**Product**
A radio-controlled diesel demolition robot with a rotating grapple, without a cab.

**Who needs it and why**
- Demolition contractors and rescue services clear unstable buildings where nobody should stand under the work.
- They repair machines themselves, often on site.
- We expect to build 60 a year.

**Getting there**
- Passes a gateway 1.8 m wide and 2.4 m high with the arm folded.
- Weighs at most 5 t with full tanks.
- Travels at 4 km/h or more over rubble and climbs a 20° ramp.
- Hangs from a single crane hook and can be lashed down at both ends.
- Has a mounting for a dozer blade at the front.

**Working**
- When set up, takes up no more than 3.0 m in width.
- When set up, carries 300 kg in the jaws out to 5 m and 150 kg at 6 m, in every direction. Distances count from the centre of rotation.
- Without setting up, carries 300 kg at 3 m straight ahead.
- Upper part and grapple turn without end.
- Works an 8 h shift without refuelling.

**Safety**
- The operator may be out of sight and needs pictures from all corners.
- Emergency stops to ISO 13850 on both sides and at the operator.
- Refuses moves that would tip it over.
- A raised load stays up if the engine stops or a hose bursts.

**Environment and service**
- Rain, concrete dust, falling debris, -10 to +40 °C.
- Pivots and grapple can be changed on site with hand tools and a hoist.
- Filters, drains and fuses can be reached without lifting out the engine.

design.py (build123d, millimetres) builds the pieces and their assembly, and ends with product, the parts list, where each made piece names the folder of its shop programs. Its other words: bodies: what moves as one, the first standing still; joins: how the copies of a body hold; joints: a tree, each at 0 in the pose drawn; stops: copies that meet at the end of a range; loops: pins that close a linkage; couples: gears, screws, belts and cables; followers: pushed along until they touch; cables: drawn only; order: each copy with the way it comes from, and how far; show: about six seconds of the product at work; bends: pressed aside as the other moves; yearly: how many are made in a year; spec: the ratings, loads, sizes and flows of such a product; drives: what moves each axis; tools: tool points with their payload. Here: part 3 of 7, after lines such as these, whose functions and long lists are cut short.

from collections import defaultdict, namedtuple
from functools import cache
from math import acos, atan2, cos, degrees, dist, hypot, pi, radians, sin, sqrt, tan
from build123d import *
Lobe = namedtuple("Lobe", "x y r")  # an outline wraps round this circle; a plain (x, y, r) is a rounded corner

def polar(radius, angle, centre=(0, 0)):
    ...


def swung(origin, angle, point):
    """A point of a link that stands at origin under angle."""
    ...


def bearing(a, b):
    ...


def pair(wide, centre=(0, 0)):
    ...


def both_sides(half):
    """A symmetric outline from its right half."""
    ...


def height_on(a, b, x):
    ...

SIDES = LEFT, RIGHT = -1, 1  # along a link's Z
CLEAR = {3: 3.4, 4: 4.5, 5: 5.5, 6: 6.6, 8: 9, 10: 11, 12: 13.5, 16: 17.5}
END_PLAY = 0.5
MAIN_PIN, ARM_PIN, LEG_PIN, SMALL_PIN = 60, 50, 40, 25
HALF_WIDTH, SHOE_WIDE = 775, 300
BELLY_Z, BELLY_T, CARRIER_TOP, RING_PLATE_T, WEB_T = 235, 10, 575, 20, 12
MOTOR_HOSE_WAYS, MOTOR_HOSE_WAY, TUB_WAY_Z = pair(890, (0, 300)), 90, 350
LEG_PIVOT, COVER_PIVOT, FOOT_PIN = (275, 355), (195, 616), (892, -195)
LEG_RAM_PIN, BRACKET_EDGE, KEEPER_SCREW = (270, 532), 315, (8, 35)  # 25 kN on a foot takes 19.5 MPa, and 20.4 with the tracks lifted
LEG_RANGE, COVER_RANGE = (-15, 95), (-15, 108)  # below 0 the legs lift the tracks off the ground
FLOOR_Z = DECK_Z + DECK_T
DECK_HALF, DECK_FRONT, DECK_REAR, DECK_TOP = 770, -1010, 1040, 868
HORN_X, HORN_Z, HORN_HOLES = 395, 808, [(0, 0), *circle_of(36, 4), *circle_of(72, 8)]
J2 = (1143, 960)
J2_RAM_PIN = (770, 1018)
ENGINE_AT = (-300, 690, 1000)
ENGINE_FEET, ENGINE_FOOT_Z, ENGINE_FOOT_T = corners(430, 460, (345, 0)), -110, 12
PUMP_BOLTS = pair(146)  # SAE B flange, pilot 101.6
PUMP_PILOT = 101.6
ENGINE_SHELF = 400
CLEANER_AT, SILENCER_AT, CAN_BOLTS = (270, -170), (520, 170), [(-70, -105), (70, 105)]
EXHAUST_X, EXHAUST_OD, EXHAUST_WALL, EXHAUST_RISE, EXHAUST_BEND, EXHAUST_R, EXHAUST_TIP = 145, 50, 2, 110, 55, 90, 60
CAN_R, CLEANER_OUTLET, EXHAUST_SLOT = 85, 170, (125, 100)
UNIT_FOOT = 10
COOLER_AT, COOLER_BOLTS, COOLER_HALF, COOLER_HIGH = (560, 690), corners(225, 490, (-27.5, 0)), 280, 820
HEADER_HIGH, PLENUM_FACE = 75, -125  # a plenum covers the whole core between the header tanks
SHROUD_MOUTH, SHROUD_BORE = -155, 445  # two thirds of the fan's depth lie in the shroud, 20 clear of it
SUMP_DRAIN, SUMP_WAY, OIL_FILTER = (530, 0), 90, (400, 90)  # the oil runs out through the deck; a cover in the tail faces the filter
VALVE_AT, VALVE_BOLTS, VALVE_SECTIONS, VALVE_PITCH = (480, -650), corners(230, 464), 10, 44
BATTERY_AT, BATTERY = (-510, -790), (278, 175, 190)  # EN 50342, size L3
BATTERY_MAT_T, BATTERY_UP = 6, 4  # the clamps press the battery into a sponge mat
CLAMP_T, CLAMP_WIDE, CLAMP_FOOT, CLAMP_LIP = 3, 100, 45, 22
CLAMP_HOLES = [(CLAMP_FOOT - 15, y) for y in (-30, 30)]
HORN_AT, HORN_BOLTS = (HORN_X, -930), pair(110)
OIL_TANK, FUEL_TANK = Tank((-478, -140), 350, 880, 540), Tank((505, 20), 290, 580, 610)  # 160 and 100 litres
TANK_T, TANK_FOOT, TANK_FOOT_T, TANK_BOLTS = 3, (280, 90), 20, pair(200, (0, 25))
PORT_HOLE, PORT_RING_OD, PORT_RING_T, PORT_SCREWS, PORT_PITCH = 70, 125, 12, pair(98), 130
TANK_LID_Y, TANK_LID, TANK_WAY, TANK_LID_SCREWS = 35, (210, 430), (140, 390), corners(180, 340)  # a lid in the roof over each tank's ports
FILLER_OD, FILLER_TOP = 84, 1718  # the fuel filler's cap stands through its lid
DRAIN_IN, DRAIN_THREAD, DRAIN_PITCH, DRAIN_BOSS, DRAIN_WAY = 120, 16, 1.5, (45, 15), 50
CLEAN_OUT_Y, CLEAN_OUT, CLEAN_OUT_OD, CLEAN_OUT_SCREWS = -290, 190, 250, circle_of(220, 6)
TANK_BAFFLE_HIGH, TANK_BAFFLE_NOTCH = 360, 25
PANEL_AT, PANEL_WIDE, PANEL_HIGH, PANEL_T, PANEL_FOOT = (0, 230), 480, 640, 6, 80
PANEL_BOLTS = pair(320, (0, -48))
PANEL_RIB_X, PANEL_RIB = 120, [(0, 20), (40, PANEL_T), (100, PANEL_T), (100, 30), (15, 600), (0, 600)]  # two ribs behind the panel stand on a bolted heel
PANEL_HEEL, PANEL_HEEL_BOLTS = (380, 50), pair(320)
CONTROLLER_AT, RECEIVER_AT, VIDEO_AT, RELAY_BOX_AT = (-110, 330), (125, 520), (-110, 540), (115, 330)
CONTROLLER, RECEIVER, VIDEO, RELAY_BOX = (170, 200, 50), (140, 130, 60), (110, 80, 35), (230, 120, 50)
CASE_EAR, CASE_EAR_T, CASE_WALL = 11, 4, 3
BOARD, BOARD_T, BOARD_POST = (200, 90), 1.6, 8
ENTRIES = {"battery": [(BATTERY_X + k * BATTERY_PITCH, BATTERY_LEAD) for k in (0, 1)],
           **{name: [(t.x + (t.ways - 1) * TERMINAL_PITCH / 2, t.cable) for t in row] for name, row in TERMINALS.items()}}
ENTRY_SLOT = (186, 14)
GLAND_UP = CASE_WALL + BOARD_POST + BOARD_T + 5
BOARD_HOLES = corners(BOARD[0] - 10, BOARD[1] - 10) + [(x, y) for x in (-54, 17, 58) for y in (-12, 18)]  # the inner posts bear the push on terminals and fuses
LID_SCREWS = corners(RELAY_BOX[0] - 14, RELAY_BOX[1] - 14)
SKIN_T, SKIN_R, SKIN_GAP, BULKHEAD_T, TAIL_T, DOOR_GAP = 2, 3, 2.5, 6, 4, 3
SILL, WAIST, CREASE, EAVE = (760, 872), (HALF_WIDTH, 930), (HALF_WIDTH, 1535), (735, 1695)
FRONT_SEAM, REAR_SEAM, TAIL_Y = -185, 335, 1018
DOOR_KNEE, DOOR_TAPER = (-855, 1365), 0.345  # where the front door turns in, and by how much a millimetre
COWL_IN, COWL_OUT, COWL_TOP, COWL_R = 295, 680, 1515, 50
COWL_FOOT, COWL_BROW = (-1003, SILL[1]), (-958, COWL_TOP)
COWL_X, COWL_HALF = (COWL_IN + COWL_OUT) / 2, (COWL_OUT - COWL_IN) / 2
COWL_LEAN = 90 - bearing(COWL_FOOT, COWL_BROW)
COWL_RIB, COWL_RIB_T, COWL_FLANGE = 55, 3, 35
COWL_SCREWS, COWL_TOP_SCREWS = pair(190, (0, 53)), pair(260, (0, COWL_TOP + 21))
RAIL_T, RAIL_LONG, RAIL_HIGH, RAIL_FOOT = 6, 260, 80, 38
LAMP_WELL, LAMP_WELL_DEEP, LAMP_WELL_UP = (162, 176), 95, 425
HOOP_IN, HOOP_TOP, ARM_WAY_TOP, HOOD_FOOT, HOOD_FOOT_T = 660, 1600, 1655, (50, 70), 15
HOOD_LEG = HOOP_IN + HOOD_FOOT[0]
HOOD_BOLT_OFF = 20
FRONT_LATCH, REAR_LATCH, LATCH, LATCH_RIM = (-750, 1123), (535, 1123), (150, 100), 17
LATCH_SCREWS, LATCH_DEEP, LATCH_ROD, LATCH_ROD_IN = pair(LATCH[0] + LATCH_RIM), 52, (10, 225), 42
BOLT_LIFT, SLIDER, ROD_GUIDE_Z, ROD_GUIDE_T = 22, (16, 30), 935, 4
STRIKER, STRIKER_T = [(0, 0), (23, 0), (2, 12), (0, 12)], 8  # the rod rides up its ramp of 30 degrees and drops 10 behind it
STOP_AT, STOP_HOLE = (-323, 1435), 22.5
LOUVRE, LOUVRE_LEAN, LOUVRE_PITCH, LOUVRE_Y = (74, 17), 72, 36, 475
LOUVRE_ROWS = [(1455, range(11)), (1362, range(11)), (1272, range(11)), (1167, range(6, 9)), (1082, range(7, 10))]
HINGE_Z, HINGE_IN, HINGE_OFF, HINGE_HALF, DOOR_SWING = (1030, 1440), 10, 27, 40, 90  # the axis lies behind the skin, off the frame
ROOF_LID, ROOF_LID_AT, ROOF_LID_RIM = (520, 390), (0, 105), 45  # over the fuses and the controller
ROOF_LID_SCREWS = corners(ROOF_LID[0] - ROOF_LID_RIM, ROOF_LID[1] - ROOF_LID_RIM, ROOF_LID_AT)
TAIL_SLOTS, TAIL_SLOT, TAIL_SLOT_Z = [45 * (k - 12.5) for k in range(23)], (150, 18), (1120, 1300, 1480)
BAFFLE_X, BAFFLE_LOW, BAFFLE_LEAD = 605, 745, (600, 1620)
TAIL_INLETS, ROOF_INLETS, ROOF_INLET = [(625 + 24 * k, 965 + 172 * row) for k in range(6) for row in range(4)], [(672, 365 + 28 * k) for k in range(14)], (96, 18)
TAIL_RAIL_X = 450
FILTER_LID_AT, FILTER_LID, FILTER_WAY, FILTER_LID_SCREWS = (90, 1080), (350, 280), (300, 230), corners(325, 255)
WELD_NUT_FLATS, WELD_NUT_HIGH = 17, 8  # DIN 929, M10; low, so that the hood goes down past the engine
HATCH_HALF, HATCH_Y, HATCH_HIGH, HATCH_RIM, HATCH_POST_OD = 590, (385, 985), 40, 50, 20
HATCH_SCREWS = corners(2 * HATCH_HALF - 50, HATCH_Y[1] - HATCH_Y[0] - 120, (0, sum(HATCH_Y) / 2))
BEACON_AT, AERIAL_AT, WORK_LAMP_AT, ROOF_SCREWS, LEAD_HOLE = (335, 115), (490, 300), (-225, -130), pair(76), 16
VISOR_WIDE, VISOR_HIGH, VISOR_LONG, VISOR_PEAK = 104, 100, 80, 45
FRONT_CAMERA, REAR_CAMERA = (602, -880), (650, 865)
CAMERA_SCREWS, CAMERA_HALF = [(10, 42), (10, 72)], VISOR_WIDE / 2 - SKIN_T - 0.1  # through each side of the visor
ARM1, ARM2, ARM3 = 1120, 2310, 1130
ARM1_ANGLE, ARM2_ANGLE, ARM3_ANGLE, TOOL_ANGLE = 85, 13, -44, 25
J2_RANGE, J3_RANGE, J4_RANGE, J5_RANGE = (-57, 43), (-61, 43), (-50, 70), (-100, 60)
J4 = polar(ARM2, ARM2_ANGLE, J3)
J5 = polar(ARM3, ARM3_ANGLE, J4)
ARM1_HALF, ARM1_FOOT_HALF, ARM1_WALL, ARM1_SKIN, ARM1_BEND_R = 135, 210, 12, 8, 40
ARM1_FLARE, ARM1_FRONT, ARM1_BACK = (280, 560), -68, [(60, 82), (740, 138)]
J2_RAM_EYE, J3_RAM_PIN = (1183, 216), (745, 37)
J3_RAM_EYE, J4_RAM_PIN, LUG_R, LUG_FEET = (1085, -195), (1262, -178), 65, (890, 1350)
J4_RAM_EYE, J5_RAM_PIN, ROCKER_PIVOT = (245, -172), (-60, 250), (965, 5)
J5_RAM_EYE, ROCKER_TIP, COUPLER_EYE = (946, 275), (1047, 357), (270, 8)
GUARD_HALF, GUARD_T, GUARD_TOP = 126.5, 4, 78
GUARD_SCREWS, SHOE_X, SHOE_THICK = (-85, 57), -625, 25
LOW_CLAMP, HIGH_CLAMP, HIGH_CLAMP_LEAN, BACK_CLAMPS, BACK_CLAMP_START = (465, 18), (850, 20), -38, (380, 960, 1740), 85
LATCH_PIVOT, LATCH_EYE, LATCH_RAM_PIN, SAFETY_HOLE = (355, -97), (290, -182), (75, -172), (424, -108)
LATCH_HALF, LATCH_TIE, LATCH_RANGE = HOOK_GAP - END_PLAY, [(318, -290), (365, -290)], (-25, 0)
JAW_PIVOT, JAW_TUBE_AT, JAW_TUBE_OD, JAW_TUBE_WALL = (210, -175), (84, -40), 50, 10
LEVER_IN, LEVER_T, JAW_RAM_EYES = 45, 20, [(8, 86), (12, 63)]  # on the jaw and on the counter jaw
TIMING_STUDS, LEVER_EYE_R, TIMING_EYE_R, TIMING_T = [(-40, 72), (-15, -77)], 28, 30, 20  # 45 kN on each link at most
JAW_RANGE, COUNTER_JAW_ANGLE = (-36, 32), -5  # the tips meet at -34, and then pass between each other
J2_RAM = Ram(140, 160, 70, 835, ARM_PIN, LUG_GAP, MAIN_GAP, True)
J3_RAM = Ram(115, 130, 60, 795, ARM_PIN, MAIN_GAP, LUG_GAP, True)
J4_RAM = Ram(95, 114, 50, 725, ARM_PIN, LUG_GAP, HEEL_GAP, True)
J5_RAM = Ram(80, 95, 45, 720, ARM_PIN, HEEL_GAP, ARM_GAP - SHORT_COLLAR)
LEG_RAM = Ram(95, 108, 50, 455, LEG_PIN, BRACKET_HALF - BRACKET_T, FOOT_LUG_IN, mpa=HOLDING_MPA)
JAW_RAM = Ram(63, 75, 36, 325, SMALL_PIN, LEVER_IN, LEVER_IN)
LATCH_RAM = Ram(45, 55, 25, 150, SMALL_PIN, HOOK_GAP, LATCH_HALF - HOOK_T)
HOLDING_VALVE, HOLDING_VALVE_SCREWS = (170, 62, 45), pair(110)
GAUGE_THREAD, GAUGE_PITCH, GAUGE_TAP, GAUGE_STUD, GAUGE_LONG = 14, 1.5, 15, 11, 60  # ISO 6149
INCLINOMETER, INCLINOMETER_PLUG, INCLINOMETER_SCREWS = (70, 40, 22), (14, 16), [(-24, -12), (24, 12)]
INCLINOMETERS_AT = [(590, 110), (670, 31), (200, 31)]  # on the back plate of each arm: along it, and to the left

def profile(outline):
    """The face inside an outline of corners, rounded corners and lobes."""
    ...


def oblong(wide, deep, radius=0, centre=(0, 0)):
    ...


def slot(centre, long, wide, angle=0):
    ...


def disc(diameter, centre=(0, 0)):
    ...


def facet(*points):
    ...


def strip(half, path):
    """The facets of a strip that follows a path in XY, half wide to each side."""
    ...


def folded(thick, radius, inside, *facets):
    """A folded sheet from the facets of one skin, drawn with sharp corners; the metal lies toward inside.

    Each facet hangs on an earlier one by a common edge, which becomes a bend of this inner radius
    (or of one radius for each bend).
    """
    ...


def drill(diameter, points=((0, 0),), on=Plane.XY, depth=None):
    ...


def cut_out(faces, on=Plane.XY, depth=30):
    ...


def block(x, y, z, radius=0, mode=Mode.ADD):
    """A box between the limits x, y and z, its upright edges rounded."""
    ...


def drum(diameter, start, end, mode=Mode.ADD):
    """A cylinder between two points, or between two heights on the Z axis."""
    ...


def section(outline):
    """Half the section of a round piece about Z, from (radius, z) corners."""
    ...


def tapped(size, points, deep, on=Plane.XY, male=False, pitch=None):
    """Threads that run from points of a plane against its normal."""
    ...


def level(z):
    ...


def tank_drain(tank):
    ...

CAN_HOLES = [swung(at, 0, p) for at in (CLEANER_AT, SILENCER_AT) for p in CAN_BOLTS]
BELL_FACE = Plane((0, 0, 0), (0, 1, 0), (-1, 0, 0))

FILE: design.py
def make_engine():
    with BuildPart() as part:
        drum(400, (0, 0, 0), (95, 0, 0))  # SAE 5 flywheel housing
        block((95, 620), (-135, 135), (-100, 260), 15)  # crankcase
        block((150, 590), (-110, 110), (-215, -100), 30)  # sump
        block((105, 610), (-100, 100), (260, 345), 10)  # head
        block((120, 595), (-60, 60), (345, ENGINE_SHELF - 10), 25)  # rocker cover
        for x, y in (CLEANER_AT, SILENCER_AT):
            block((x - 95, x + 95), (y - 125, y + 125), (ENGINE_SHELF - 25, ENGINE_SHELF), 10)
            drum(80, (150, y * 0.75, 305), (600, y * 0.75, 305))  # manifold
            drum(60, (x, y * 0.75, 305), (x, y * 0.75, ENGINE_SHELF - 5))
        block((620, 655), (-150, 150), (-80, 250), 10)  # timing case
        drum(140, (655, 0, 0), (680, 0, 0))
        drum(90, (655, 0, 150), (735, 0, 150))
        for angle in range(0, 360, 60):
            add(Pos(712, 0, 150) * Rot(angle, 0, 0) * Pos(0, 0, 118) * Rot(0, 0, 25) * Solid.make_box(3, 90, 160, Plane((-1.5, -45, -80))))
        drum(130, (500, -190, 170), (650, -190, 170))  # alternator
        drum(95, (90, 175, 50), (290, 175, 50))  # starter
        block((240, 440), (-215, -130), (60, 200), 10)  # injection pump
        drum(80, (OIL_FILTER[0], 130, OIL_FILTER[1]), (OIL_FILTER[0], 235, OIL_FILTER[1]))
        drum(26, (*SUMP_DRAIN, -215), (*SUMP_DRAIN, -275))  # drain valve
        drum(70, (470, -168, -70), (470, -168, 80))  # fuel filter and water separator
        for x, y in ENGINE_FEET:
            block((x - 35, x + 35), sorted((y * 0.5, y * 1.15)), (ENGINE_FOOT_Z, ENGINE_FOOT_Z + ENGINE_FOOT_T), 5)
        drill(CLEAR[12], ENGINE_FEET, level(ENGINE_FOOT_Z), 15)
        drill(10, CAN_HOLES, level(ENGINE_SHELF), 20)
        drill(12, PUMP_BOLTS, BELL_FACE, 25)
        drill(PUMP_PILOT + 0.1, on=BELL_FACE, depth=60)
    return part.part


def make_pump():
    with BuildPart() as part:
        extrude(slot((0, 0), 180, 60) + disc(125), 15)
        drum(PUMP_PILOT, -10, 0)
        drum(60, -55, 0)  # flexible coupling
        drum(110, 0, 50)
        block((-60, 60), (-85, 85), (50, 230), 20)
        block((-35, 35), (-125, -80), (110, 220), 4)  # regulator
        block((-45, 45), (-50, 50), (230, 315), 15)  # pilot pump
        drill(CLEAR[12], PUMP_BOLTS, depth=16)
    return part.part


def can(long):
    block((-90, 90), (-120, 120), (0, UNIT_FOOT), 10)
    block((-40, 40), (-45, 45), (0, UNIT_FOOT + 25))
    drum(2 * CAN_R, (long[0], 0, UNIT_FOOT + CAN_R), (long[1], 0, UNIT_FOOT + CAN_R))
    drill(CLEAR[10], CAN_BOLTS, depth=UNIT_FOOT)


def make_air_cleaner():
    with BuildPart() as part:
        can((-190, 150))
        drum(60, (150, 0, UNIT_FOOT + CAN_R), (CLEANER_OUTLET, 0, UNIT_FOOT + CAN_R))
    return part.part


CAN_TOP = UNIT_FOOT + 2 * CAN_R


def make_silencer():
    with BuildPart() as part:
        can((-235, EXHAUST_X + 45))
        drum(EXHAUST_OD + 8, (EXHAUST_X, 0, CAN_TOP - 30), (EXHAUST_X, 0, CAN_TOP + 35))
        drum(EXHAUST_OD, (EXHAUST_X, 0, CAN_TOP), (EXHAUST_X, 0, CAN_TOP + 35), Mode.SUBTRACT)
    return part.part


def bent_tube(outer, wall, radius, points):
    """A tube from the origin along +X, bent in XY at the given corners."""
    with BuildPart() as part:
        with BuildLine():
            FilletPolyline((0, 0), *points, radius=radius)
        with BuildSketch(Plane.YZ):
            Circle(outer / 2)
            Circle(outer / 2 - wall, mode=Mode.SUBTRACT)
        sweep()
    return part.part


EXHAUST_SETBACK = EXHAUST_R * tan(radians(EXHAUST_BEND / 2))
EXHAUST_PATH = [(EXHAUST_RISE + EXHAUST_SETBACK, 0), polar(EXHAUST_SETBACK + EXHAUST_TIP, EXHAUST_BEND, (EXHAUST_RISE + EXHAUST_SETBACK, 0))]
EXHAUST_AT = (ENGINE_AT[0] + SILENCER_AT[0] + EXHAUST_X, ENGINE_AT[1] + SILENCER_AT[1])


def make_tail_pipe():
    return bent_tube(EXHAUST_OD, EXHAUST_WALL, EXHAUST_R, EXHAUST_PATH)


FAN_UP = ENGINE_AT[2] + 150 - FLOOR_Z


def make_cooler():
    low, high, wall = UNIT_FOOT + HEADER_HIGH, COOLER_HIGH - HEADER_HIGH, 3
    with BuildPart() as part:
        block((SHROUD_MOUTH, 100), (-262, 262), (0, UNIT_FOOT), 8)
        block((-55, 55), (-COOLER_HALF, COOLER_HALF), (UNIT_FOOT, COOLER_HIGH), 6)
        cut_out([oblong(14, 640, centre=(y, 420)) for y in range(-250, 251, 25)], Plane.YZ.offset(55), 6)
        block((PLENUM_FACE, -45), (-COOLER_HALF, COOLER_HALF), (low, high))
        drum(SHROUD_BORE + 2 * wall, (SHROUD_MOUTH, 0, FAN_UP), (PLENUM_FACE, 0, FAN_UP))
        block((PLENUM_FACE + wall, -55), (wall - COOLER_HALF, COOLER_HALF - wall), (low + wall, high - wall), mode=Mode.SUBTRACT)
        drum(SHROUD_BORE, (SHROUD_MOUTH, 0, FAN_UP), (-60, 0, FAN_UP), Mode.SUBTRACT)
        drum(50, (0, -180, COOLER_HIGH), (0, -180, COOLER_HIGH + 30))
        drill(CLEAR[10], COOLER_BOLTS, depth=UNIT_FOOT)
    return part.part


VALVE_ROW = [(k - (VALVE_SECTIONS - 1) / 2) * VALVE_PITCH for k in range(VALVE_SECTIONS)]
VALVE_TOP, VALVE_HALF, VALVE_PORT_X = 150, 232, 28


def make_valve_bank():
    with BuildPart() as part:
        block((-130, 130), (-247, 247), (0, UNIT_FOOT), 8)
        block((-55, 55), (-VALVE_HALF, VALVE_HALF), (0, VALVE_TOP - 35), 3)
        for y in VALVE_ROW:
            block((-60, 60), (y - 20, y + 20), (30, VALVE_TOP - 15), 3)
            drum(36, (-135, y, 85), (135, y, 85))  # solenoids
        extrude([Pos(0, 0, VALVE_TOP) * disc(26, (x, y)) for y in VALVE_ROW for x in (-VALVE_PORT_X, VALVE_PORT_X)], -16)
        drill(CLEAR[10], VALVE_BOLTS, depth=UNIT_FOOT)
    return part.part


POLES = pair(200, (0, 45))


def make_battery():
    wide, long, high = BATTERY
    with BuildPart() as part:
        extrude(oblong(wide, long, 6), high)
        extrude([Pos(0, 0, high) * disc(18, p) for p in POLES], 18)
    return part.part


FUSE_BLOCK_HIGH, FUSE_STUDS = 30, (-20, -45, -70)


def make_pole_fuse():
    with BuildPart() as part:
        block((FUSE_STUDS[-1] - 15, 16), (-16, 16), (0, FUSE_BLOCK_HIGH), 5)
        drill(18, depth=19)
    return part.part


def make_battery_mat():
    with BuildPart() as part:
        extrude(oblong(*BATTERY[:2], 6), BATTERY_MAT_T)
    return part.part


def make_battery_clamp():
    top = BATTERY_UP + BATTERY[2]
    with BuildPart() as part:
        add(Rot(90, 0, 0) * folded(CLAMP_T, CLAMP_T, (CLAMP_FOOT, 1, 0), *strip(CLAMP_WIDE / 2, [(CLAMP_FOOT, 0), (CLAMP_T, 0), (CLAMP_T, top), (-CLAMP_LIP, top)])))
        drill(CLEAR[10], CLAMP_HOLES)
    return part.part


def make_horn():
    with BuildPart() as part:
        block((-70, 70), (-14, 14), (0, UNIT_FOOT), 5)
        block((-15, 15), (-4, 4), (0, HORN_Z - FLOOR_Z))
        drum(90, (0, -25, HORN_Z - FLOOR_Z), (0, 14, HORN_Z - FLOOR_Z))
        drill(CLEAR[10], HORN_BOLTS, depth=UNIT_FOOT)
    return part.part


# ---------------------------------------------------------------- tanks: two angles and two ends each
def tank_angle(tank, *holes):
    """Floor and one wall; the other angle is the same one, turned over. holes: (diameter, points)."""
    x, z = tank.wide / 2, tank.high / 2
    with BuildPart() as part:
        add(Rot(90, 0, 0) * folded(TANK_T, TANK_T, (0, 0, 0), *strip(tank.long / 2 - TANK_T, [(TANK_T - x, -z), (x, -z), (x, z - TANK_T)])))
        for diameter, points in holes:
            drill(diameter, points)
    return part.part


def tank_end(tank):
    with BuildPart() as part:
        extrude(oblong(tank.wide, tank.high, 2 * TANK_T), TANK_T)
    return part.part


OIL_PORTS = [(0, TANK_LID_Y - OIL_TANK.at[1] + k * PORT_PITCH) for k in (-1, 0, 1)]  # return, filler, suction
FUEL_PORTS = [(0, TANK_LID_Y - FUEL_TANK.at[1] + k * PORT_PITCH) for k in (1, -1)]  # filler, pick-up


def make_oil_tank_floor():
    return tank_angle(OIL_TANK, (DRAIN_THREAD + 4, [tank_drain(OIL_TANK)]))


def make_oil_tank_top():
    return tank_angle(OIL_TANK, (PORT_HOLE, OIL_PORTS), (CLEAN_OUT, [(0, CLEAN_OUT_Y)]))


def make_oil_tank_end():
    return tank_end(OIL_TANK)


def make_fuel_tank_floor():
    return tank_angle(FUEL_TANK, (DRAIN_THREAD + 4, [tank_drain(FUEL_TANK)]))


def make_fuel_tank_top():
    return tank_angle(FUEL_TANK, (PORT_HOLE, FUEL_PORTS))


def make_fuel_tank_end():
    return tank_end(FUEL_TANK)


def make_tank_foot():
    with BuildPart() as part:
        extrude(oblong(*TANK_FOOT, 10), TANK_FOOT_T)
        drill(CLEAR[12], TANK_BOLTS)
    return part.part


def make_port_ring():
    with BuildPart() as part:
        extrude(disc(PORT_RING_OD), PORT_RING_T)
        drill(PORT_HOLE)
        drill(8, PORT_SCREWS)
    return part.part


def make_tank_baffle():
    """Between return and suction; its lower corners let the tank drain."""
    half, notch = OIL_TANK.wide / 2 - TANK_T, TANK_BAFFLE_NOTCH
    with BuildPart() as part:
        extrude(profile(both_sides([(half - notch, 0), (half, notch), (half, TANK_BAFFLE_HIGH)])), TANK_T)
    return part.part


def make_clean_out_ring():
    with BuildPart() as part:
        extrude(disc(CLEAN_OUT_OD), PORT_RING_T)
        drill(CLEAN_OUT)
        drill(8, CLEAN_OUT_SCREWS)
    return part.part


def make_clean_out_cover():
    with BuildPart() as part:
        drum(CLEAN_OUT_OD, 0, UNIT_FOOT)
        drill(CLEAR[8], CLEAN_OUT_SCREWS)
    return part.part


def make_drain_boss():
    with BuildPart() as part:
        extrude(disc(DRAIN_BOSS[0]), DRAIN_BOSS[1])
        drill(DRAIN_THREAD)
    return part.part


PLUG_LONG = 12


def make_drain_plug():
    with BuildPart() as part:
        drum(DRAIN_THREAD, -PLUG_LONG, 0)
        drum(21, 0, 3)
        with BuildSketch():
            RegularPolygon(8.5, 6, major_radius=False)
        extrude(amount=9)
    return part.part


def tank_fitting(high, deep):
    """Flanged onto a port ring, with a head above and an element inside the tank."""
    with BuildPart() as part:
        drum(PORT_RING_OD - 5, 0, UNIT_FOOT)
        drum(2 * FITTING_R, 0, high)
        drum(PORT_HOLE - 4, -deep, 0)
        drill(CLEAR[8], PORT_SCREWS)
    return part.part


FITTING_R, FITTING_HIGH = 38, 75


def make_filler_cap():
    return tank_fitting(50, 90)


def make_return_filter():
    return tank_fitting(FITTING_HIGH, 300)


def make_suction_filter():
    return tank_fitting(FITTING_HIGH, 500)


def make_fuel_pick_up():
    return tank_fitting(FITTING_HIGH, FUEL_TANK.high + PORT_RING_T - 25)


def make_fuel_filler():
    high = FILLER_TOP - FLOOR_Z - TANK_FOOT_T - FUEL_TANK.high - PORT_RING_T
    with BuildPart() as part:
        add(tank_fitting(high, 90))
        drum(FILLER_OD, high - 35, high)
    return part.part


# ---------------------------------------------------------------- electrics
def case_screws(size):
    return [(0, side * (size[1] / 2 + CASE_EAR)) for side in (-1, 1)]


CASES = [(CONTROLLER_AT, CONTROLLER), (RECEIVER_AT, RECEIVER), (VIDEO_AT, VIDEO), (RELAY_BOX_AT, RELAY_BOX)]

def make_electrics_panel():
    with BuildPart() as part:
        add(folded(PANEL_T, 1.5 * PANEL_T, (0, -1, 1), Plane.XZ.offset(-PANEL_T) * oblong(PANEL_WIDE, PANEL_HIGH, centre=(0, PANEL_HIGH / 2)),
                   oblong(PANEL_WIDE, PANEL_FOOT + PANEL_T, centre=(0, (PANEL_T - PANEL_FOOT) / 2))))
        drill(CLEAR[10], PANEL_BOLTS)
        drill(6, [swung(at, 0, p) for at, size in CASES for p in case_screws(size)], Plane.XZ)
    return part.part


def make_panel_rib():
    with BuildPart() as part:
        extrude(profile(PANEL_RIB), PANEL_T)
    return part.part


def make_panel_heel():
    with BuildPart() as part:
        extrude(oblong(*PANEL_HEEL, 5), PANEL_T)
        drill(CLEAR[10], PANEL_HEEL_BOLTS)
    return part.part


def sealed_case(size, socket=True):
    with BuildPart() as part:
        extrude(oblong(*size[:2], 8), size[2])
        extrude(oblong(30, size[1] + 4 * CASE_EAR, 5), CASE_EAR_T)
        if socket:
            extrude(Pos(0, 0, size[2]) * oblong(60, 24, 6), 18)
        drill(CLEAR[6], case_screws(size))
    return part.part


def make_controller():
    return sealed_case(CONTROLLER)


def make_radio_receiver():
    return sealed_case(RECEIVER)


def make_video_transmitter():
    return sealed_case(VIDEO)


ENTRY_FACE = Plane.XZ.offset(RELAY_BOX[1] / 2).shift_origin((0, -RELAY_BOX[1] / 2, GLAND_UP))


def make_relay_box():
    wide, long, high = RELAY_BOX
    with BuildPart() as part:
        add(sealed_case(RELAY_BOX, socket=False))
        extrude(Pos(0, 0, CASE_WALL) * oblong(wide - 2 * CASE_WALL, long - 2 * CASE_WALL, 14), high, mode=Mode.SUBTRACT)
        extrude([disc(10, p) for p in LID_SCREWS], high)
        extrude([disc(7, p) for p in BOARD_HOLES], CASE_WALL + BOARD_POST)
        drill(3, BOARD_HOLES, level(CASE_WALL + BOARD_POST), 8)
        drill(4, LID_SCREWS, level(high), 12)
        cut_out([slot((0, 0), *ENTRY_SLOT)], ENTRY_FACE, 2 * CASE_WALL)
    return part.part


def make_cable_entry():
    """It snaps into the box's wall, and a membrane grips each cable."""
    with BuildPart() as part:
        for rim, z, thick in ((4, 0, 3), (0, -CASE_WALL, CASE_WALL), (1, -CASE_WALL - 2, 2)):
            extrude(Pos(0, 0, z) * slot((0, 0), *(size + 2 * rim for size in ENTRY_SLOT)), thick)
        for x, cable in (entry for row in ENTRIES.values() for entry in row):
            drill(cable, [(x, 0)])
    return part.part


def make_relay_box_lid():
    with BuildPart() as part:
        extrude(oblong(*RELAY_BOX[:2], 8), CASE_EAR_T)
        drill(CLEAR[4], LID_SCREWS)
    return part.part


def make_relay_board():
    with BuildPart() as part:
        extrude(oblong(*BOARD), BOARD_T)
        drill(3.2, BOARD_HOLES)
    return part.part


# ================================================================ hood
HOOD_SECTION = [SILL, WAIST, CREASE, EAVE]
ROOF_Z = EAVE[1] - SKIN_T
HOOD_INSIDE = [(x - SKIN_T - 0.2, min(z, ROOF_Z)) for x, z in HOOD_SECTION]
HOOP_LEG = [(HOOP_IN, FLOOR_Z + HOOD_FOOT_T), (HOOD_LEG, FLOOR_Z + HOOD_FOOT_T), (HOOD_LEG, SILL[1], 3), *HOOD_INSIDE]


def make_front_bulkhead():
    with BuildPart() as part:
        extrude(profile(both_sides([(COWL_IN, ARM_WAY_TOP, 15), (COWL_IN, COWL_TOP - 40, 15), (HOOP_IN, COWL_TOP - 40, 40), *HOOP_LEG])), BULKHEAD_T)
        drill(6, both_sides([swung((COWL_X, 0), 0, p) for p in COWL_TOP_SCREWS]))
    return part.part


def make_middle_hoop():
    with BuildPart() as part:
        extrude(profile(both_sides([(HOOP_IN, HOOP_TOP, 80), *HOOP_LEG])), BULKHEAD_T)
    return part.part


def make_hood_foot():
    with BuildPart() as part:
        extrude(oblong(*HOOD_FOOT, 5), HOOD_FOOT_T)
        drill(10, [(0, HOOD_BOLT_OFF)])
    return part.part


FILTER_LID_NUTS = [swung(FILTER_LID_AT, 0, p) for p in FILTER_LID_SCREWS]


def make_tail_panel():
    with BuildPart() as part:
        extrude(profile(both_sides(HOOD_SECTION)), TAIL_T)
        cut_out([slot((x, z), *TAIL_SLOT, 90) for x in TAIL_SLOTS for z in TAIL_SLOT_Z if z > TAIL_SLOT_Z[0] or abs(x - FILTER_LID_AT[0]) > FILTER_LID[0] / 2])
        cut_out([oblong(*FILTER_WAY, 30, FILTER_LID_AT)])
        drill(CLEAR[10], FILTER_LID_NUTS)
        cut_out([slot(at, *TAIL_SLOT, 90) for at in TAIL_INLETS])
        drill(CLEAR[6], both_sides([swung((TAIL_RAIL_X, SILL[1]), 0, p) for p in COWL_SCREWS]))
    return part.part


def make_filter_lid():
    """It carries on the lowest row of the tail's slots."""
    middle, up = FILTER_LID_AT
    with BuildPart() as part:
        extrude(oblong(*FILTER_LID, 15), SKIN_T)
        cut_out([slot((x - middle, TAIL_SLOT_Z[0] - up), *TAIL_SLOT, 90) for x in TAIL_SLOTS if abs(x - middle) < FILTER_WAY[0] / 2])
        drill(CLEAR[10], FILTER_LID_SCREWS)
    return part.part


ROOF_UNITS = [BEACON_AT, AERIAL_AT, WORK_LAMP_AT]
TANK_LIDS = {"Oil lid": (OIL_TANK.at[0], TANK_LID_Y), "Fuel lid": (FUEL_TANK.at[0], TANK_LID_Y)}
LID_POSTS = ROOF_LID_SCREWS + [swung(at, 0, p) for at in TANK_LIDS.values() for p in TANK_LID_SCREWS]


def make_roof():
    with BuildPart() as part:
        block((SKIN_T - EAVE[0], EAVE[0] - SKIN_T), (FRONT_SEAM, TAIL_Y), (0, SKIN_T))
        cut_out([oblong(2 * (HATCH_HALF - HATCH_RIM), HATCH_Y[1] - HATCH_Y[0] - 2 * HATCH_RIM, 30, (0, sum(HATCH_Y) / 2))])
        cut_out([oblong(*(size - 2 * ROOF_LID_RIM for size in ROOF_LID), 30, ROOF_LID_AT)])
        cut_out([oblong(*TANK_WAY, 30, at) for at in TANK_LIDS.values()])
        cut_out([slot(at, *ROOF_INLET) for at in ROOF_INLETS])
        drill(CLEAR[10], LID_POSTS)
        drill(LEAD_HOLE, ROOF_UNITS + both_sides([(REAR_CAMERA[0], REAR_CAMERA[1] - VISOR_LONG)]))
        drill(CLEAR[6], [swung(at, 0, p) for at in ROOF_UNITS for p in ROOF_SCREWS])
    return part.part


def make_roof_lid():
    with BuildPart() as part:
        extrude(oblong(*ROOF_LID, 20, ROOF_LID_AT), SKIN_T)
        drill(CLEAR[10], ROOF_LID_SCREWS)
    return part.part


def make_oil_lid():
    with BuildPart() as part:
        extrude(oblong(*TANK_LID, 15), SKIN_T)
        drill(CLEAR[10], TANK_LID_SCREWS)
    return part.part


def make_fuel_lid():
    with BuildPart() as part:
        add(make_oil_lid())
        drill(FILLER_OD + 6, [(0, PORT_PITCH)])
    return part.part


def make_cooler_baffle():
    """An arch over the cooler from the hoop to the tail, with a flange on the hoop."""
    hoop, top = REAR_SEAM - 1, FLOOR_Z + COOLER_HIGH + DOOR_GAP
    front, rear = (COOLER_AT[1] + side * (COOLER_HALF + DOOR_GAP) for side in SIDES)
    arch = [(hoop, BAFFLE_LOW), (front, BAFFLE_LOW), (front, top, 5), (rear, top, 5), (rear, SILL[1]), (TAIL_Y, SILL[1]), (TAIL_Y, ROOF_Z), (hoop, ROOF_Z)]
    with BuildPart() as part:
        add(folded(SKIN_T, SKIN_R, (HALF_WIDTH, TAIL_Y, 0), Plane.YZ.offset(BAFFLE_X) * profile(arch),
                   facet((BAFFLE_X, hoop, BAFFLE_LOW), (HOOP_IN + 30, hoop, BAFFLE_LOW), (HOOP_IN + 30, hoop, ROOF_Z), (BAFFLE_X, hoop, ROOF_Z))))
        drill(LEAD_HOLE, [BAFFLE_LEAD], Plane.YZ.offset(BAFFLE_X), 2 * SKIN_T)
    return part.part


def tray(wide, long, deep, thick, radius):
    """A floor on z = 0 and four walls below it, open at the corners."""
    clear = thick + radius
    walls = [Rot(0, 0, angle) * Plane.XZ.offset(b / 2).location * oblong(a - 2 * clear - 1, deep, centre=(0, -deep / 2))
             for angle, a, b in ((0, wide, long), (180, wide, long), (90, long, wide), (270, long, wide))]
    return folded(thick, radius, (0, 0, -1), oblong(wide, long), *walls)


def make_hatch():
    middle = sum(HATCH_Y) / 2
    with BuildPart() as part:
        add(Pos(0, middle) * tray(2 * HATCH_HALF, HATCH_Y[1] - HATCH_Y[0], HATCH_HIGH, SKIN_T, SKIN_R))
        drill(CLEAR[10], HATCH_SCREWS)
        cut_out([slot((EXHAUST_AT[0], EXHAUST_AT[1] + 15), *EXHAUST_SLOT, 90)], depth=2 * SKIN_T)
    return part.part


def make_hatch_post():
    with BuildPart() as part:
        drum(HATCH_POST_OD, 0, HATCH_HIGH - SKIN_T)
        drill(10)
    return part.part


def make_weld_nut():
    with BuildPart() as part:
        with BuildSketch():
            RegularPolygon(WELD_NUT_FLATS / 2, 6, major_radius=False)
        extrude(amount=WELD_NUT_HIGH)
        drill(10)
    return part.part


def side_skin(front, rear, eave=EAVE):
    """The left side between two seams: wall, lower chamfer and upper chamfer."""
    band = lambda a, b: facet((a[0], front, a[1]), (a[0], rear, a[1]), (b[0], rear, b[1]), (b[0], front, b[1]))
    return folded(SKIN_T, SKIN_R, (0, 0, 0), band(WAIST, CREASE), band(SILL, WAIST), band(CREASE, eave))


def latch_opening(at):
    cut_out([oblong(*LATCH, 5, at)], Plane.YZ.offset(HALF_WIDTH))
    drill(CLEAR[4], [swung(at, 0, p) for p in LATCH_SCREWS], Plane.YZ.offset(HALF_WIDTH), 2 * SKIN_T)


def make_side_panel():
    half = (REAR_SEAM - 1 - FRONT_SEAM) / 2
    with BuildPart() as part:
        add(side_skin(-half, half))
    return part.part


def make_rear_door_left():
    with BuildPart() as part:
        add(side_skin(REAR_SEAM - 1 + DOOR_GAP, TAIL_Y - DOOR_GAP, (height_on(CREASE[::-1], EAVE[::-1], ROOF_Z - DOOR_GAP), ROOF_Z - DOOR_GAP)))
        latch_opening(REAR_LATCH)
        cut_out([slot((LOUVRE_Y + k * LOUVRE_PITCH, z), *LOUVRE, LOUVRE_LEAN) for z, row in LOUVRE_ROWS for k in row], Plane.YZ.offset(HALF_WIDTH))
    return part.part


def make_rear_door_right():
    return mirror(make_rear_door_left(), Plane.YZ)


def make_front_door_left():
    # the folds at the nose leave narrow open mitres
    rear, (knee, knee_z), gap = FRONT_SEAM - DOOR_GAP, DOOR_KNEE, SKIN_GAP
    crease = lambda y: height_on(DOOR_KNEE, (rear, CREASE[1]), y)
    rise, tuck = EAVE[1] - CREASE[1], HALF_WIDTH - EAVE[0]
    wall = lambda y, z: (HALF_WIDTH, y, z)
    shoulder = lambda y, up: (HALF_WIDTH - tuck * up / rise, y, crease(y) + up)
    cheek = lambda y, z: (HALF_WIDTH - DOOR_TAPER * (knee - y), y, z)
    front = lambda z: COWL_FOOT[0] + (z - SILL[1]) * tan(radians(COWL_LEAN))
    nose, brow = knee - tuck / DOOR_TAPER, crease(knee - tuck / DOOR_TAPER) + rise - 22
    heel, inner = knee - (HALF_WIDTH - SILL[0]) / DOOR_TAPER, COWL_OUT + 2 * gap
    with BuildPart() as part:
        add(folded(SKIN_T, SKIN_R, (0, 0, 0),
                   facet(wall(rear, WAIST[1]), wall(rear, CREASE[1]), wall(knee, knee_z), wall(knee, WAIST[1])),
                   facet(wall(rear, WAIST[1]), wall(knee + gap, WAIST[1]), (SILL[0], heel + gap, SILL[1]), (SILL[0], rear, SILL[1])),
                   facet(shoulder(rear, 0), shoulder(knee + gap, 0), shoulder(front(brow) + gap, rise - 14), shoulder(front(brow) + gap, rise), shoulder(rear, rise)),
                   facet(shoulder(rear, rise), shoulder(front(brow) + gap, rise), (inner, *shoulder(front(brow) + gap, rise)[1:]), (inner, *shoulder(rear, rise)[1:])),
                   facet(cheek(knee, knee_z - gap), cheek(knee, WAIST[1] + gap), cheek(heel - gap, SILL[1]), cheek(front(SILL[1]), SILL[1]), cheek(front(brow), brow)),
                   facet(cheek(front(SILL[1]), SILL[1]), cheek(front(brow), brow), (inner, front(brow), brow), (inner, front(SILL[1]), SILL[1]))))
        latch_opening(FRONT_LATCH)
        drill(STOP_HOLE, [STOP_AT], Plane.YZ.offset(HALF_WIDTH), 2 * SKIN_T)
    return part.part


def make_front_door_right():
    return mirror(make_front_door_left(), Plane.YZ)


KNUCKLE, HINGE_PIN, LEAF_T = 15, 8, 6
LEAF_FACE = HINGE_IN - SKIN_T - LEAF_T  # where the leaves meet, shut and open


def make_hinge_foot():
    """X points out through the door, Y at the frame."""
    crank = [(LEAF_FACE, -30), (LEAF_FACE, LEAF_FACE), (-30, LEAF_FACE), (-30, HINGE_OFF), (-70, HINGE_OFF), (-70, HINGE_OFF - LEAF_T), (-38, HINGE_OFF - LEAF_T), (-38, -8), (-8, -8), (-8, -30)]
    with BuildPart() as part:
        extrude(profile(crank) + disc(KNUCKLE), HINGE_HALF, both=True)
        drum(KNUCKLE + 1, -HINGE_HALF / 2 - 0.1, HINGE_HALF / 2 + 0.1, Mode.SUBTRACT)
        drum(HINGE_PIN - 0.1, -HINGE_HALF, HINGE_HALF)
    return part.part


def make_hinge_leaf():
    with BuildPart() as part:
        block((LEAF_FACE, LEAF_FACE + LEAF_T), (-60, HINGE_OFF - 5), (-HINGE_HALF, HINGE_HALF))
        drum(KNUCKLE, -HINGE_HALF / 2, HINGE_HALF / 2)
        for end in (-1, 1):
            drum(KNUCKLE + 0.5, end * HINGE_HALF / 2, end * HINGE_HALF, Mode.SUBTRACT)
        drill(HINGE_PIN)
    return part.part


SLIDER_SEAT = Plane((0, 5.5 - LATCH[1] / 2, -LATCH_ROD_IN), (1, 0, 0), (0, 1, 0))


def make_door_latch():
    on_rod = lambda up: tuple(SLIDER_SEAT.from_local_coords((0, 0, up)))
    with BuildPart() as part:
        extrude(oblong(LATCH[0] + 2 * LATCH_RIM, LATCH[1] + 2 * LATCH_RIM, 8), 6)
        extrude(oblong(LATCH[0] - 1, LATCH[1] - 1, 5), -LATCH_DEEP)
        cut_out([oblong(LATCH[0] - 16, LATCH[1] - 12, 6) - oblong(80, LATCH[1] - 20, 6, (-20, 0))], depth=18)
        drum(22, 0, 9)
        drill(4, LATCH_SCREWS, depth=5)
        drum(SLIDER[0] + 0.1, on_rod(0), on_rod(SLIDER[1] + BOLT_LIFT), Mode.SUBTRACT)
        drill(CLEAR[LATCH_ROD[0]], on=SLIDER_SEAT, depth=10)
    return part.part


def make_latch_slider():
    with BuildPart() as part:
        drum(SLIDER[0], 0, SLIDER[1])
        drill(LATCH_ROD[0], depth=22)
    return part.part


def make_rod_guide():
    with BuildPart() as part:
        extrude(profile([*pair(40, (0, LATCH_ROD_IN - SKIN_T)), Lobe(0, 0, 13)]), ROD_GUIDE_T)
        drill(CLEAR[LATCH_ROD[0]])
    return part.part


def make_door_rod():
    with BuildPart() as part:
        drum(LATCH_ROD[0], -LATCH_ROD[1], 0)
    return part.part


def make_door_striker():
    with BuildPart() as part:
        extrude(profile(STRIKER), STRIKER_T)
    return part.part


def make_stop_button():
    with BuildPart() as part:
        revolve(section([(0, -50), (10, -50), (10, -16), (11, -16), (11, 0), (30, 0), (30, 3), (12, 3), (12, 12), (22, 12), (22, 24, 6), (0, 24)]), Axis.Z)
    return part.part


def make_stop_button_nut():
    with BuildPart() as part:
        with BuildSketch():
            RegularPolygon(13.5, 6, major_radius=False)
        extrude(amount=7)
        drill(22)
    return part.part


def leaning(y, lean):
    """A panel's outer face, which rises from the sill at y."""
    return Plane((0, y, SILL[1]), (1, 0, 0), (0, -cos(radians(lean)), sin(radians(lean))))


COWL_FACE = leaning(COWL_FOOT[0], COWL_LEAN)
COWL_BACK = FRONT_SEAM - SKIN_T
ALONG_X = Plane.YZ.location


def make_cowl():
    path = [COWL_FOOT, COWL_BROW, (COWL_BACK, COWL_TOP), (COWL_BACK, COWL_TOP + COWL_FLANGE)]
    with BuildPart() as part:
        add(ALONG_X * folded(SKIN_T, (COWL_R, SKIN_R), (0, SILL[1], 0), *strip(COWL_HALF, path)))
        cut_out([oblong(*LAMP_WELL, 4, (0, LAMP_WELL_UP))], COWL_FACE)
        drill(CLEAR[6], COWL_SCREWS, COWL_FACE, 2 * SKIN_T)
        drill(CLEAR[6], COWL_TOP_SCREWS, Plane.XZ)
        drill(LEAD_HOLE, both_sides([(FRONT_CAMERA[0] - COWL_X, FRONT_CAMERA[1] + VISOR_LONG)]), level(COWL_TOP), 2 * SKIN_T)
    return part.part


def make_cowl_rib():
    skin = SKIN_T + 0.1
    foot, brow, end = (COWL_FOOT[0] + skin, SILL[1]), (COWL_BROW[0] + skin - skin * tan(radians(COWL_LEAN)), COWL_TOP - skin), COWL_BACK - 10
    with BuildPart() as part:
        extrude(profile([foot, (*brow, COWL_R), (end, brow[1]), (end, brow[1] - 35), (brow[0] + COWL_RIB, brow[1] - COWL_RIB, 40), (foot[0] + COWL_RIB, foot[1])]), COWL_RIB_T)
    return part.part


LAMP_SCREWS = pair(70, (0, -8))


def make_lamp_well():
    with BuildPart() as part:
        add(Rot(0, 180, 0) * tray(LAMP_WELL[0] + 2 * SKIN_T, LAMP_WELL[1] + 2 * SKIN_T, LAMP_WELL_DEEP, SKIN_T, SKIN_T))
        drill(CLEAR[6], LAMP_SCREWS)
        drill(LEAD_HOLE, [(0, -8)])
    return part.part


def lamp_body(wide, high, deep):
    extrude(oblong(wide, high, 22), deep)
    extrude(Pos(0, 0, deep - 4) * oblong(wide - 14, high - 14, 16), 4, mode=Mode.SUBTRACT)


HEAD_LAMP, WORK_LAMP, WORK_LAMP_UP = (112, 108, 78), (135, 95, 70), 85


def make_head_lamp():
    with BuildPart() as part:
        lamp_body(*HEAD_LAMP)
        drill(6, pair(70), depth=12)
    return part.part


def lens(size):
    with BuildPart() as part:
        extrude(Pos(0, 0, size[2] - 4) * oblong(size[0] - 14, size[1] - 14, 16), 6)
    return part.part


def make_head_lamp_lens():
    return lens(HEAD_LAMP)


WORK_LAMP_FACE = Pos(0, WORK_LAMP[2] / 2, WORK_LAMP_UP) * Rot(90, 0, 0)


def make_work_lamp():
    with BuildPart() as housing:
        lamp_body(*WORK_LAMP)
    with BuildPart() as part:
        add(WORK_LAMP_FACE * housing.part)
        block((-48, 48), (-20, 20), (0, 15), 6)
        block((-20, 20), (-15, 15), (0, WORK_LAMP_UP - 30))
        drill(6, ROOF_SCREWS, depth=12)
    return part.part


def make_work_lamp_lens():
    return lens(WORK_LAMP)


BEACON_BASE = 125


def make_beacon_base():
    with BuildPart() as part:
        revolve(section([(0, 0), (47, 0), (47, 70), (53, 78), (53, BEACON_BASE), (0, BEACON_BASE)]), Axis.Z)
        drill(6, ROOF_SCREWS, depth=12)
    return part.part


def make_beacon_lens():
    with BuildPart() as part:
        revolve(section([(0, 0), (51, 0), (49, 118, 12), (0, 118)]), Axis.Z)
    return part.part


def make_aerial():
    with BuildPart() as part:
        revolve(section([(0, 0), (47, 0), (47, 15), (22, 22), (22, 62), (36, 62), (36, 108, 4), (0, 108)]), Axis.Z)
        extrude([disc(8, p) for p in pair(22)], 135)
        drill(6, ROOF_SCREWS, depth=12)
    return part.part


def make_camera_visor():
    back, front = VISOR_LONG / 2, -VISOR_LONG / 2
    side = profile([(back, 0), (back, VISOR_HIGH), (front - VISOR_PEAK, VISOR_HIGH), (front - VISOR_PEAK, VISOR_HIGH - 14), (front - 10, VISOR_HIGH - 22, 8), (front, 0)])
    with BuildPart() as part:
        top = Pos(0, 0, VISOR_HIGH) * oblong(VISOR_WIDE, VISOR_LONG + VISOR_PEAK, centre=(0, -VISOR_PEAK / 2))
        add(folded(SKIN_T, SKIN_T, (0, 0, 0), top, *[Plane.YZ.offset(k * VISOR_WIDE / 2) * side for k in (-1, 1)]))
        drill(CLEAR[5], CAMERA_SCREWS, Plane.YZ)
    return part.part


CAMERA_TOP = VISOR_HIGH - SKIN_T - 4
CAMERA_SIDES = [Plane((side * CAMERA_HALF, 0, 0), (0, side, 0), (side, 0, 0)) for side in SIDES]
CAMERA_HOLES = [[(side * y, z) for y, z in CAMERA_SCREWS] for side in SIDES]


def make_camera():
    with BuildPart() as part:
        block((-36, 36), (-35, 35), (CAMERA_TOP - 68, CAMERA_TOP), 8)
        extrude(CAMERA_SIDES[1] * profile([Lobe(*p, 9) for p in CAMERA_SCREWS]), -2 * CAMERA_HALF)
        drum(46, (0, -47, 60), (0, -35, 60))
        for face, holes in zip(CAMERA_SIDES, CAMERA_HOLES):
            drill(5, holes, face, 11)
    return part.part


def grommet(hole, panel, bore):
    seat, inner = hole / 2, bore / 2
    with BuildPart() as part:
        revolve(section([(inner, 3), (seat, 3), (seat + 1.5, 0), (seat, 0), (seat, -panel), (seat + 0.8, -panel), (seat - 1, -panel - 3), (inner, -panel - 3)]), Axis.Z)
    return part.part


def make_grommet():
    return grommet(LEAD_HOLE, SKIN_T, 5)


def make_hose_grommet():
    return grommet(MOTOR_HOSE_WAY, WEB_T, MOTOR_HOSE_WAY - 20)


def rail(face, skin):
    """An angle on the deck's edge, behind a panel that is screwed to it."""
    on_skin = lambda up: tuple(face.from_local_coords((0, up, -skin)))[1:]
    a, b = on_skin(0), on_skin(RAIL_HIGH)
    heel = (a[0] + (b[0] - a[0]) * (DECK_TOP - a[1]) / (b[1] - a[1]), DECK_TOP)
    with BuildPart() as part:
        add(ALONG_X * folded(RAIL_T, RAIL_T, (0, SILL[1], 0), *strip(RAIL_LONG / 2, [b, heel, (heel[0] + RAIL_FOOT, DECK_TOP)])))
        drill(6, COWL_SCREWS, face, 4 * RAIL_T)
    return part.part


TAIL_FACE = leaning(-TAIL_Y - TAIL_T, 0)


def make_cowl_rail():
    return rail(COWL_FACE, SKIN_T)


def make_tail_rail():
    return rail(TAIL_FACE, TAIL_T)


# ================================================================ cylinders
def ram_lengths(pivot, fixed, eye, turns):
    """Pin to pin at both ends of a joint's range, shortest first."""
    return sorted(dist(fixed, polar(dist(pivot, eye), bearing(pivot, eye) + turn, pivot)) for turn in turns)


def led_by(pivot, tip, driver_pivot, driver_tip, turn):
    """How far a lever turns when a link ties it to another lever that turns."""
    arm, rod = dist(pivot, tip), dist(tip, driver_tip)
    sense = 1 if sin(radians(bearing(pivot, tip) - bearing(pivot, driver_tip))) > 0 else -1
    moved = polar(dist(driver_pivot, driver_tip), bearing(driver_pivot, driver_tip) + turn, driver_pivot)
    span = dist(pivot, moved)
    return (bearing(pivot, moved) + sense * degrees(acos((arm ** 2 + span ** 2 - rod ** 2) / (2 * arm * span))) - bearing(pivot, tip) + 180) % 360 - 180


def jaw_eyes(turn=0):
    counter = COUNTER_JAW_ANGLE + led_by(JAW_PIVOT, TIMING_ENDS[1], (-JAW_PIVOT[0], JAW_PIVOT[1]), TIMING_ENDS[0], -turn)
    x, y = swung(JAW_PIVOT, turn, JAW_RAM_EYES[0])
    return (-x, y), swung(JAW_PIVOT, counter, JAW_RAM_EYES[1])


LINK_ENDS = [swung(J4, ARM3_ANGLE, ROCKER_TIP), swung(J5, TOOL_ANGLE, COUPLER_EYE)]
TIMING_ENDS = [(-JAW_PIVOT[0] - TIMING_STUDS[0][0], JAW_PIVOT[1] + TIMING_STUDS[0][1]), swung(JAW_PIVOT, COUNTER_JAW_ANGLE, TIMING_STUDS[1])]
J4_HEEL = swung((ARM2, 0), ARM3_ANGLE - ARM2_ANGLE, J4_RAM_EYE)
ROCKER_RANGE = [led_by(swung(J4, ARM3_ANGLE, ROCKER_PIVOT), LINK_ENDS[0], J5, LINK_ENDS[1], turn) for turn in J5_RANGE]
JAW_EYES = jaw_eyes()
STROKES = {
    J2_RAM: ram_lengths(J2, J2_RAM_PIN, swung(J2, ARM1_ANGLE, J2_RAM_EYE), J2_RANGE),
    J3_RAM: ram_lengths((ARM1, 0), J3_RAM_PIN, swung((ARM1, 0), ARM2_ANGLE - ARM1_ANGLE, J3_RAM_EYE), J3_RANGE),
    J4_RAM: ram_lengths((ARM2, 0), J4_RAM_PIN, J4_HEEL, J4_RANGE),
    J5_RAM: ram_lengths(ROCKER_PIVOT, J5_RAM_PIN, J5_RAM_EYE, ROCKER_RANGE),
    LEG_RAM: ram_lengths(LEG_PIVOT, LEG_RAM_PIN, swung(LEG_PIVOT, 0, FOOT_PIN), LEG_RANGE),
    JAW_RAM: sorted(dist(*jaw_eyes(turn)) for turn in JAW_RANGE),
    LATCH_RAM: ram_lengths(LATCH_PIVOT, LATCH_RAM_PIN, LATCH_EYE, LATCH_RANGE),
}
# where a cylinder's ports are: along the tube, and turned about it
PORTS = {J2_RAM: (320, 180), J3_RAM: (440, 35), J4_RAM: (215, 200), J5_RAM: (640, 90), LEG_RAM: (125, -90), JAW_RAM: (170, 90), LATCH_RAM: (95, -90)}
PAD, PORT_BLOCK_LONG, PORT_RIM = 12, 80, 0.38  # the last is a block's height over its ports, in pitches
PORT_PITCHES = {J2_RAM: 30, J5_RAM: 36, LEG_RAM: 30, JAW_RAM: 24, LATCH_RAM: 26}  # a spanner turns the nuts of two hose ends side by side
# gauge ports on the cylinder's side of its load-holding valves: where their block is, which end of it, and where across it
GAUGES = {J2_RAM: ((320, -90), -1, (-0.5, 0.5)), LEG_RAM: (PORTS[LEG_RAM], 1, (0,))}


def port_face(ram):
    along, roll = PORTS[ram]
    return Plane(Rot(roll, 0, 0) * Pos(along, 0, ram.od / 2 + PAD))


def block_end(ram, place, end):
    """The near (-1) or far (1) end of a port block, Z outward and X across the tube, at the height of its ports."""
    along, roll = place
    return Plane(Rot(roll, 0, 0) * Plane((along + end * PORT_BLOCK_LONG / 2, 0, (ram.od + PORT_PITCHES[ram]) / 2), (0, 1, 0), (end, 0, 0)).location)


def port_block(ram, place):
    pitch = PORT_PITCHES[ram]
    above, below = PORT_RIM * pitch, pitch / 2 + ram.od / 4
    extrude(block_end(ram, place, -1) * oblong(2 * pitch, above + below, 3, (0, (below - above) / 2)), -PORT_BLOCK_LONG)


def gauge_ports(ram):
    place, end, across = GAUGES[ram]
    return block_end(ram, place, end), [(k * PORT_PITCHES[ram], 0) for k in across]


def gauge_threads(ram):
    face, points = gauge_ports(ram)
    return tapped(GAUGE_THREAD, points, GAUGE_TAP, face, pitch=GAUGE_PITCH)


def ram_inside(ram):
    """Where the bore begins, and the piston's length."""
    return 0.9 * ram.pin + 22, 0.45 * ram.bore


def eye_nipple(ram, way):
    """Sunk into the crown of an eye; the small cylinders have self-lubricating bushes instead."""
    if ram.pin > SMALL_PIN:
        crown = 0.9 * ram.pin
        drum(16, (way * (crown - 9), 0, 0), (way * crown, 0, 0), Mode.SUBTRACT)
        drum(6.5, (way * (crown - 9), 0, 0), (way * (crown - 1), 0, 0))


def ram_tube(ram):
    """Along +X from its eye, with a pad for the holding valve or a block for the ports."""
    bottom, piston = ram_inside(ram)
    closed, full = STROKES[ram]
    gland, r, eye, valve = bottom + piston + full - closed + 2, ram.od / 2, ram.base_fork - END_PLAY, ram.flanged_valve
    neck = min(eye - 6, 0.7 * r)
    with BuildPart() as part:
        revolve(profile([(bottom - 14, 0), (bottom - 14, r - 8), (bottom - 4, r), (ram.end - 55, r), (ram.end - 55, r + 3), (ram.end - 4, r + 3), (ram.end, r - 1), (ram.end, 0)]), Axis.X)
        drum(1.8 * ram.pin, -eye, eye)
        block((0, bottom - 10), (-0.7 * ram.pin, 0.7 * ram.pin), (-neck, neck))
        if valve:
            extrude(port_face(ram) * oblong(*HOLDING_VALVE[:2], 4), -r)
        if ram in PORT_PITCHES:
            port_block(ram, GAUGES[ram][0] if valve else PORTS[ram])
        drum(ram.bore, (bottom, 0, 0), (gland, 0, 0), Mode.SUBTRACT)
        drum(ram.rod + 0.1, (bottom, 0, 0), (ram.end, 0, 0), Mode.SUBTRACT)
        drill(ram.pin)
        eye_nipple(ram, -1)
        if valve:
            drill(8, HOLDING_VALVE_SCREWS, port_face(ram), 16)
        if ram in GAUGES:
            drill(GAUGE_THREAD, *reversed(gauge_ports(ram)), GAUGE_TAP)
    return part.part


def ram_rod(ram):
    """Along -X from its eye, with the piston."""
    bottom, piston = ram_inside(ram)
    back = bottom + 1 - STROKES[ram][0]
    with BuildPart() as part:
        drum(ram.rod, (back, 0, 0), (0, 0, 0))
        drum(ram.bore - 0.1, (back, 0, 0), (back + piston, 0, 0))
        drum(1.8 * ram.pin, END_PLAY - ram.rod_fork, ram.rod_fork - END_PLAY)
        drill(ram.pin)
        eye_nipple(ram, 1)
    return part.part


def ram_name(ram):
    closed, full = STROKES[ram]
    eyes = "sealed cross-tube eyes with " + ("bronze bushes and grease nipples" if ram.pin > SMALL_PIN else "self-lubricating bushes")
    extras = ", load-holding valves in its port block" * (not ram.flanged_valve) + ", gauge ports M14x1.5 behind the valves" * (ram in GAUGES)
    return f"hydraulic cylinder {ram.bore}/{ram.rod} x {full - closed + 2:.0f}, {ram.mpa} MPa, cushioned, {eyes}{extras}"


def make_boom_cylinder():
    return ram_tube(J2_RAM)


def make_boom_rod():
    return ram_rod(J2_RAM)


def make_elbow_cylinder():
    return ram_tube(J3_RAM)


def make_elbow_rod():
    return ram_rod(J3_RAM)


def make_wrist_cylinder():
    return ram_tube(J4_RAM)


def make_wrist_rod():
    return ram_rod(J4_RAM)


def make_tilt_cylinder():
    return ram_tube(J5_RAM)


GUARD_IN = GUARD_TOP - GUARD_T
GUARD_HOLES = [(x, side * GUARD_SCREWS[1]) for x in (GUARD_SCREWS[0], SHOE_X) for side in (-1, 1)]
GUARD_SEAT = Plane((0, GUARD_IN, 0), (1, 0, 0), (0, 1, 0))


def make_tilt_rod():
    x = (GUARD_SCREWS[0] - 14, GUARD_SCREWS[0] + 14)
    with BuildPart() as part:
        add(ram_rod(J5_RAM))
        block(x, (0, GUARD_IN), (-20, 20))
        block(x, (GUARD_IN - 25, GUARD_IN), (-GUARD_SCREWS[1] - 13, GUARD_SCREWS[1] + 13))
        drill(8, GUARD_HOLES[:2], GUARD_SEAT, 20)
    return part.part


def make_leg_cylinder():
    return ram_tube(LEG_RAM)


def make_leg_rod():
    return ram_rod(LEG_RAM)


def make_jaw_cylinder():
    return ram_tube(JAW_RAM)


def make_jaw_rod():
    return ram_rod(JAW_RAM)


def make_holding_valve():
    long, wide, high = HOLDING_VALVE
    with BuildPart() as part:
        extrude(oblong(long, wide, 3), high)
        drum(26, (-long / 2 - 22, 0, high / 2), (long / 2 + 22, 0, high / 2))  # cartridges
        drill(CLEAR[8], HOLDING_VALVE_SCREWS)
    return part.part


def make_pressure_transducer():
    with BuildPart() as part:
        with BuildSketch():
            RegularPolygon(11, 6, major_radius=False)
        extrude(amount=9)
        drum(GAUGE_THREAD, -GAUGE_STUD, 0)
        drum(20, 0, GAUGE_LONG - 18)
        drum(12, 0, GAUGE_LONG)  # M12 plug
    return part.part


def make_inclinometer():
    (long, wide, high), (plug_od, plug_long) = INCLINOMETER, INCLINOMETER_PLUG
    with BuildPart() as part:
        extrude(oblong(long, wide, 5), high)
        drum(plug_od, (-long / 2 - plug_long, 0, high / 2), (long / 2 + plug_long, 0, high / 2))  # bus in and out
        drill(CLEAR[6], INCLINOMETER_SCREWS)
    return part.part

def inclinometer_holes(arm, spin=0):
    """In an arm's back plate, whose X runs along the arm or, with a spin of 90, its Y."""
    return [swung((0, 0), spin, swung(INCLINOMETERS_AT[arm], 0, p)) for p in INCLINOMETER_SCREWS]


# ================================================================ first arm
def flare_face(side):
    """On the first arm's flare, at the lower hose clamp."""
    slope = Vector(ARM1_FLARE[1] - ARM1_FLARE[0], 0, side * (ARM1_HALF - ARM1_FOOT_HALF)).normalized()
    wide = height_on((ARM1_FLARE[0], ARM1_FOOT_HALF), (ARM1_FLARE[1], ARM1_HALF), LOW_CLAMP[0])
    return Plane((*LOW_CLAMP, side * wide), side * slope, (side * slope).cross(Vector(0, 1, 0)))


def arm1_back(along):
    return along, height_on(*ARM1_BACK, along)
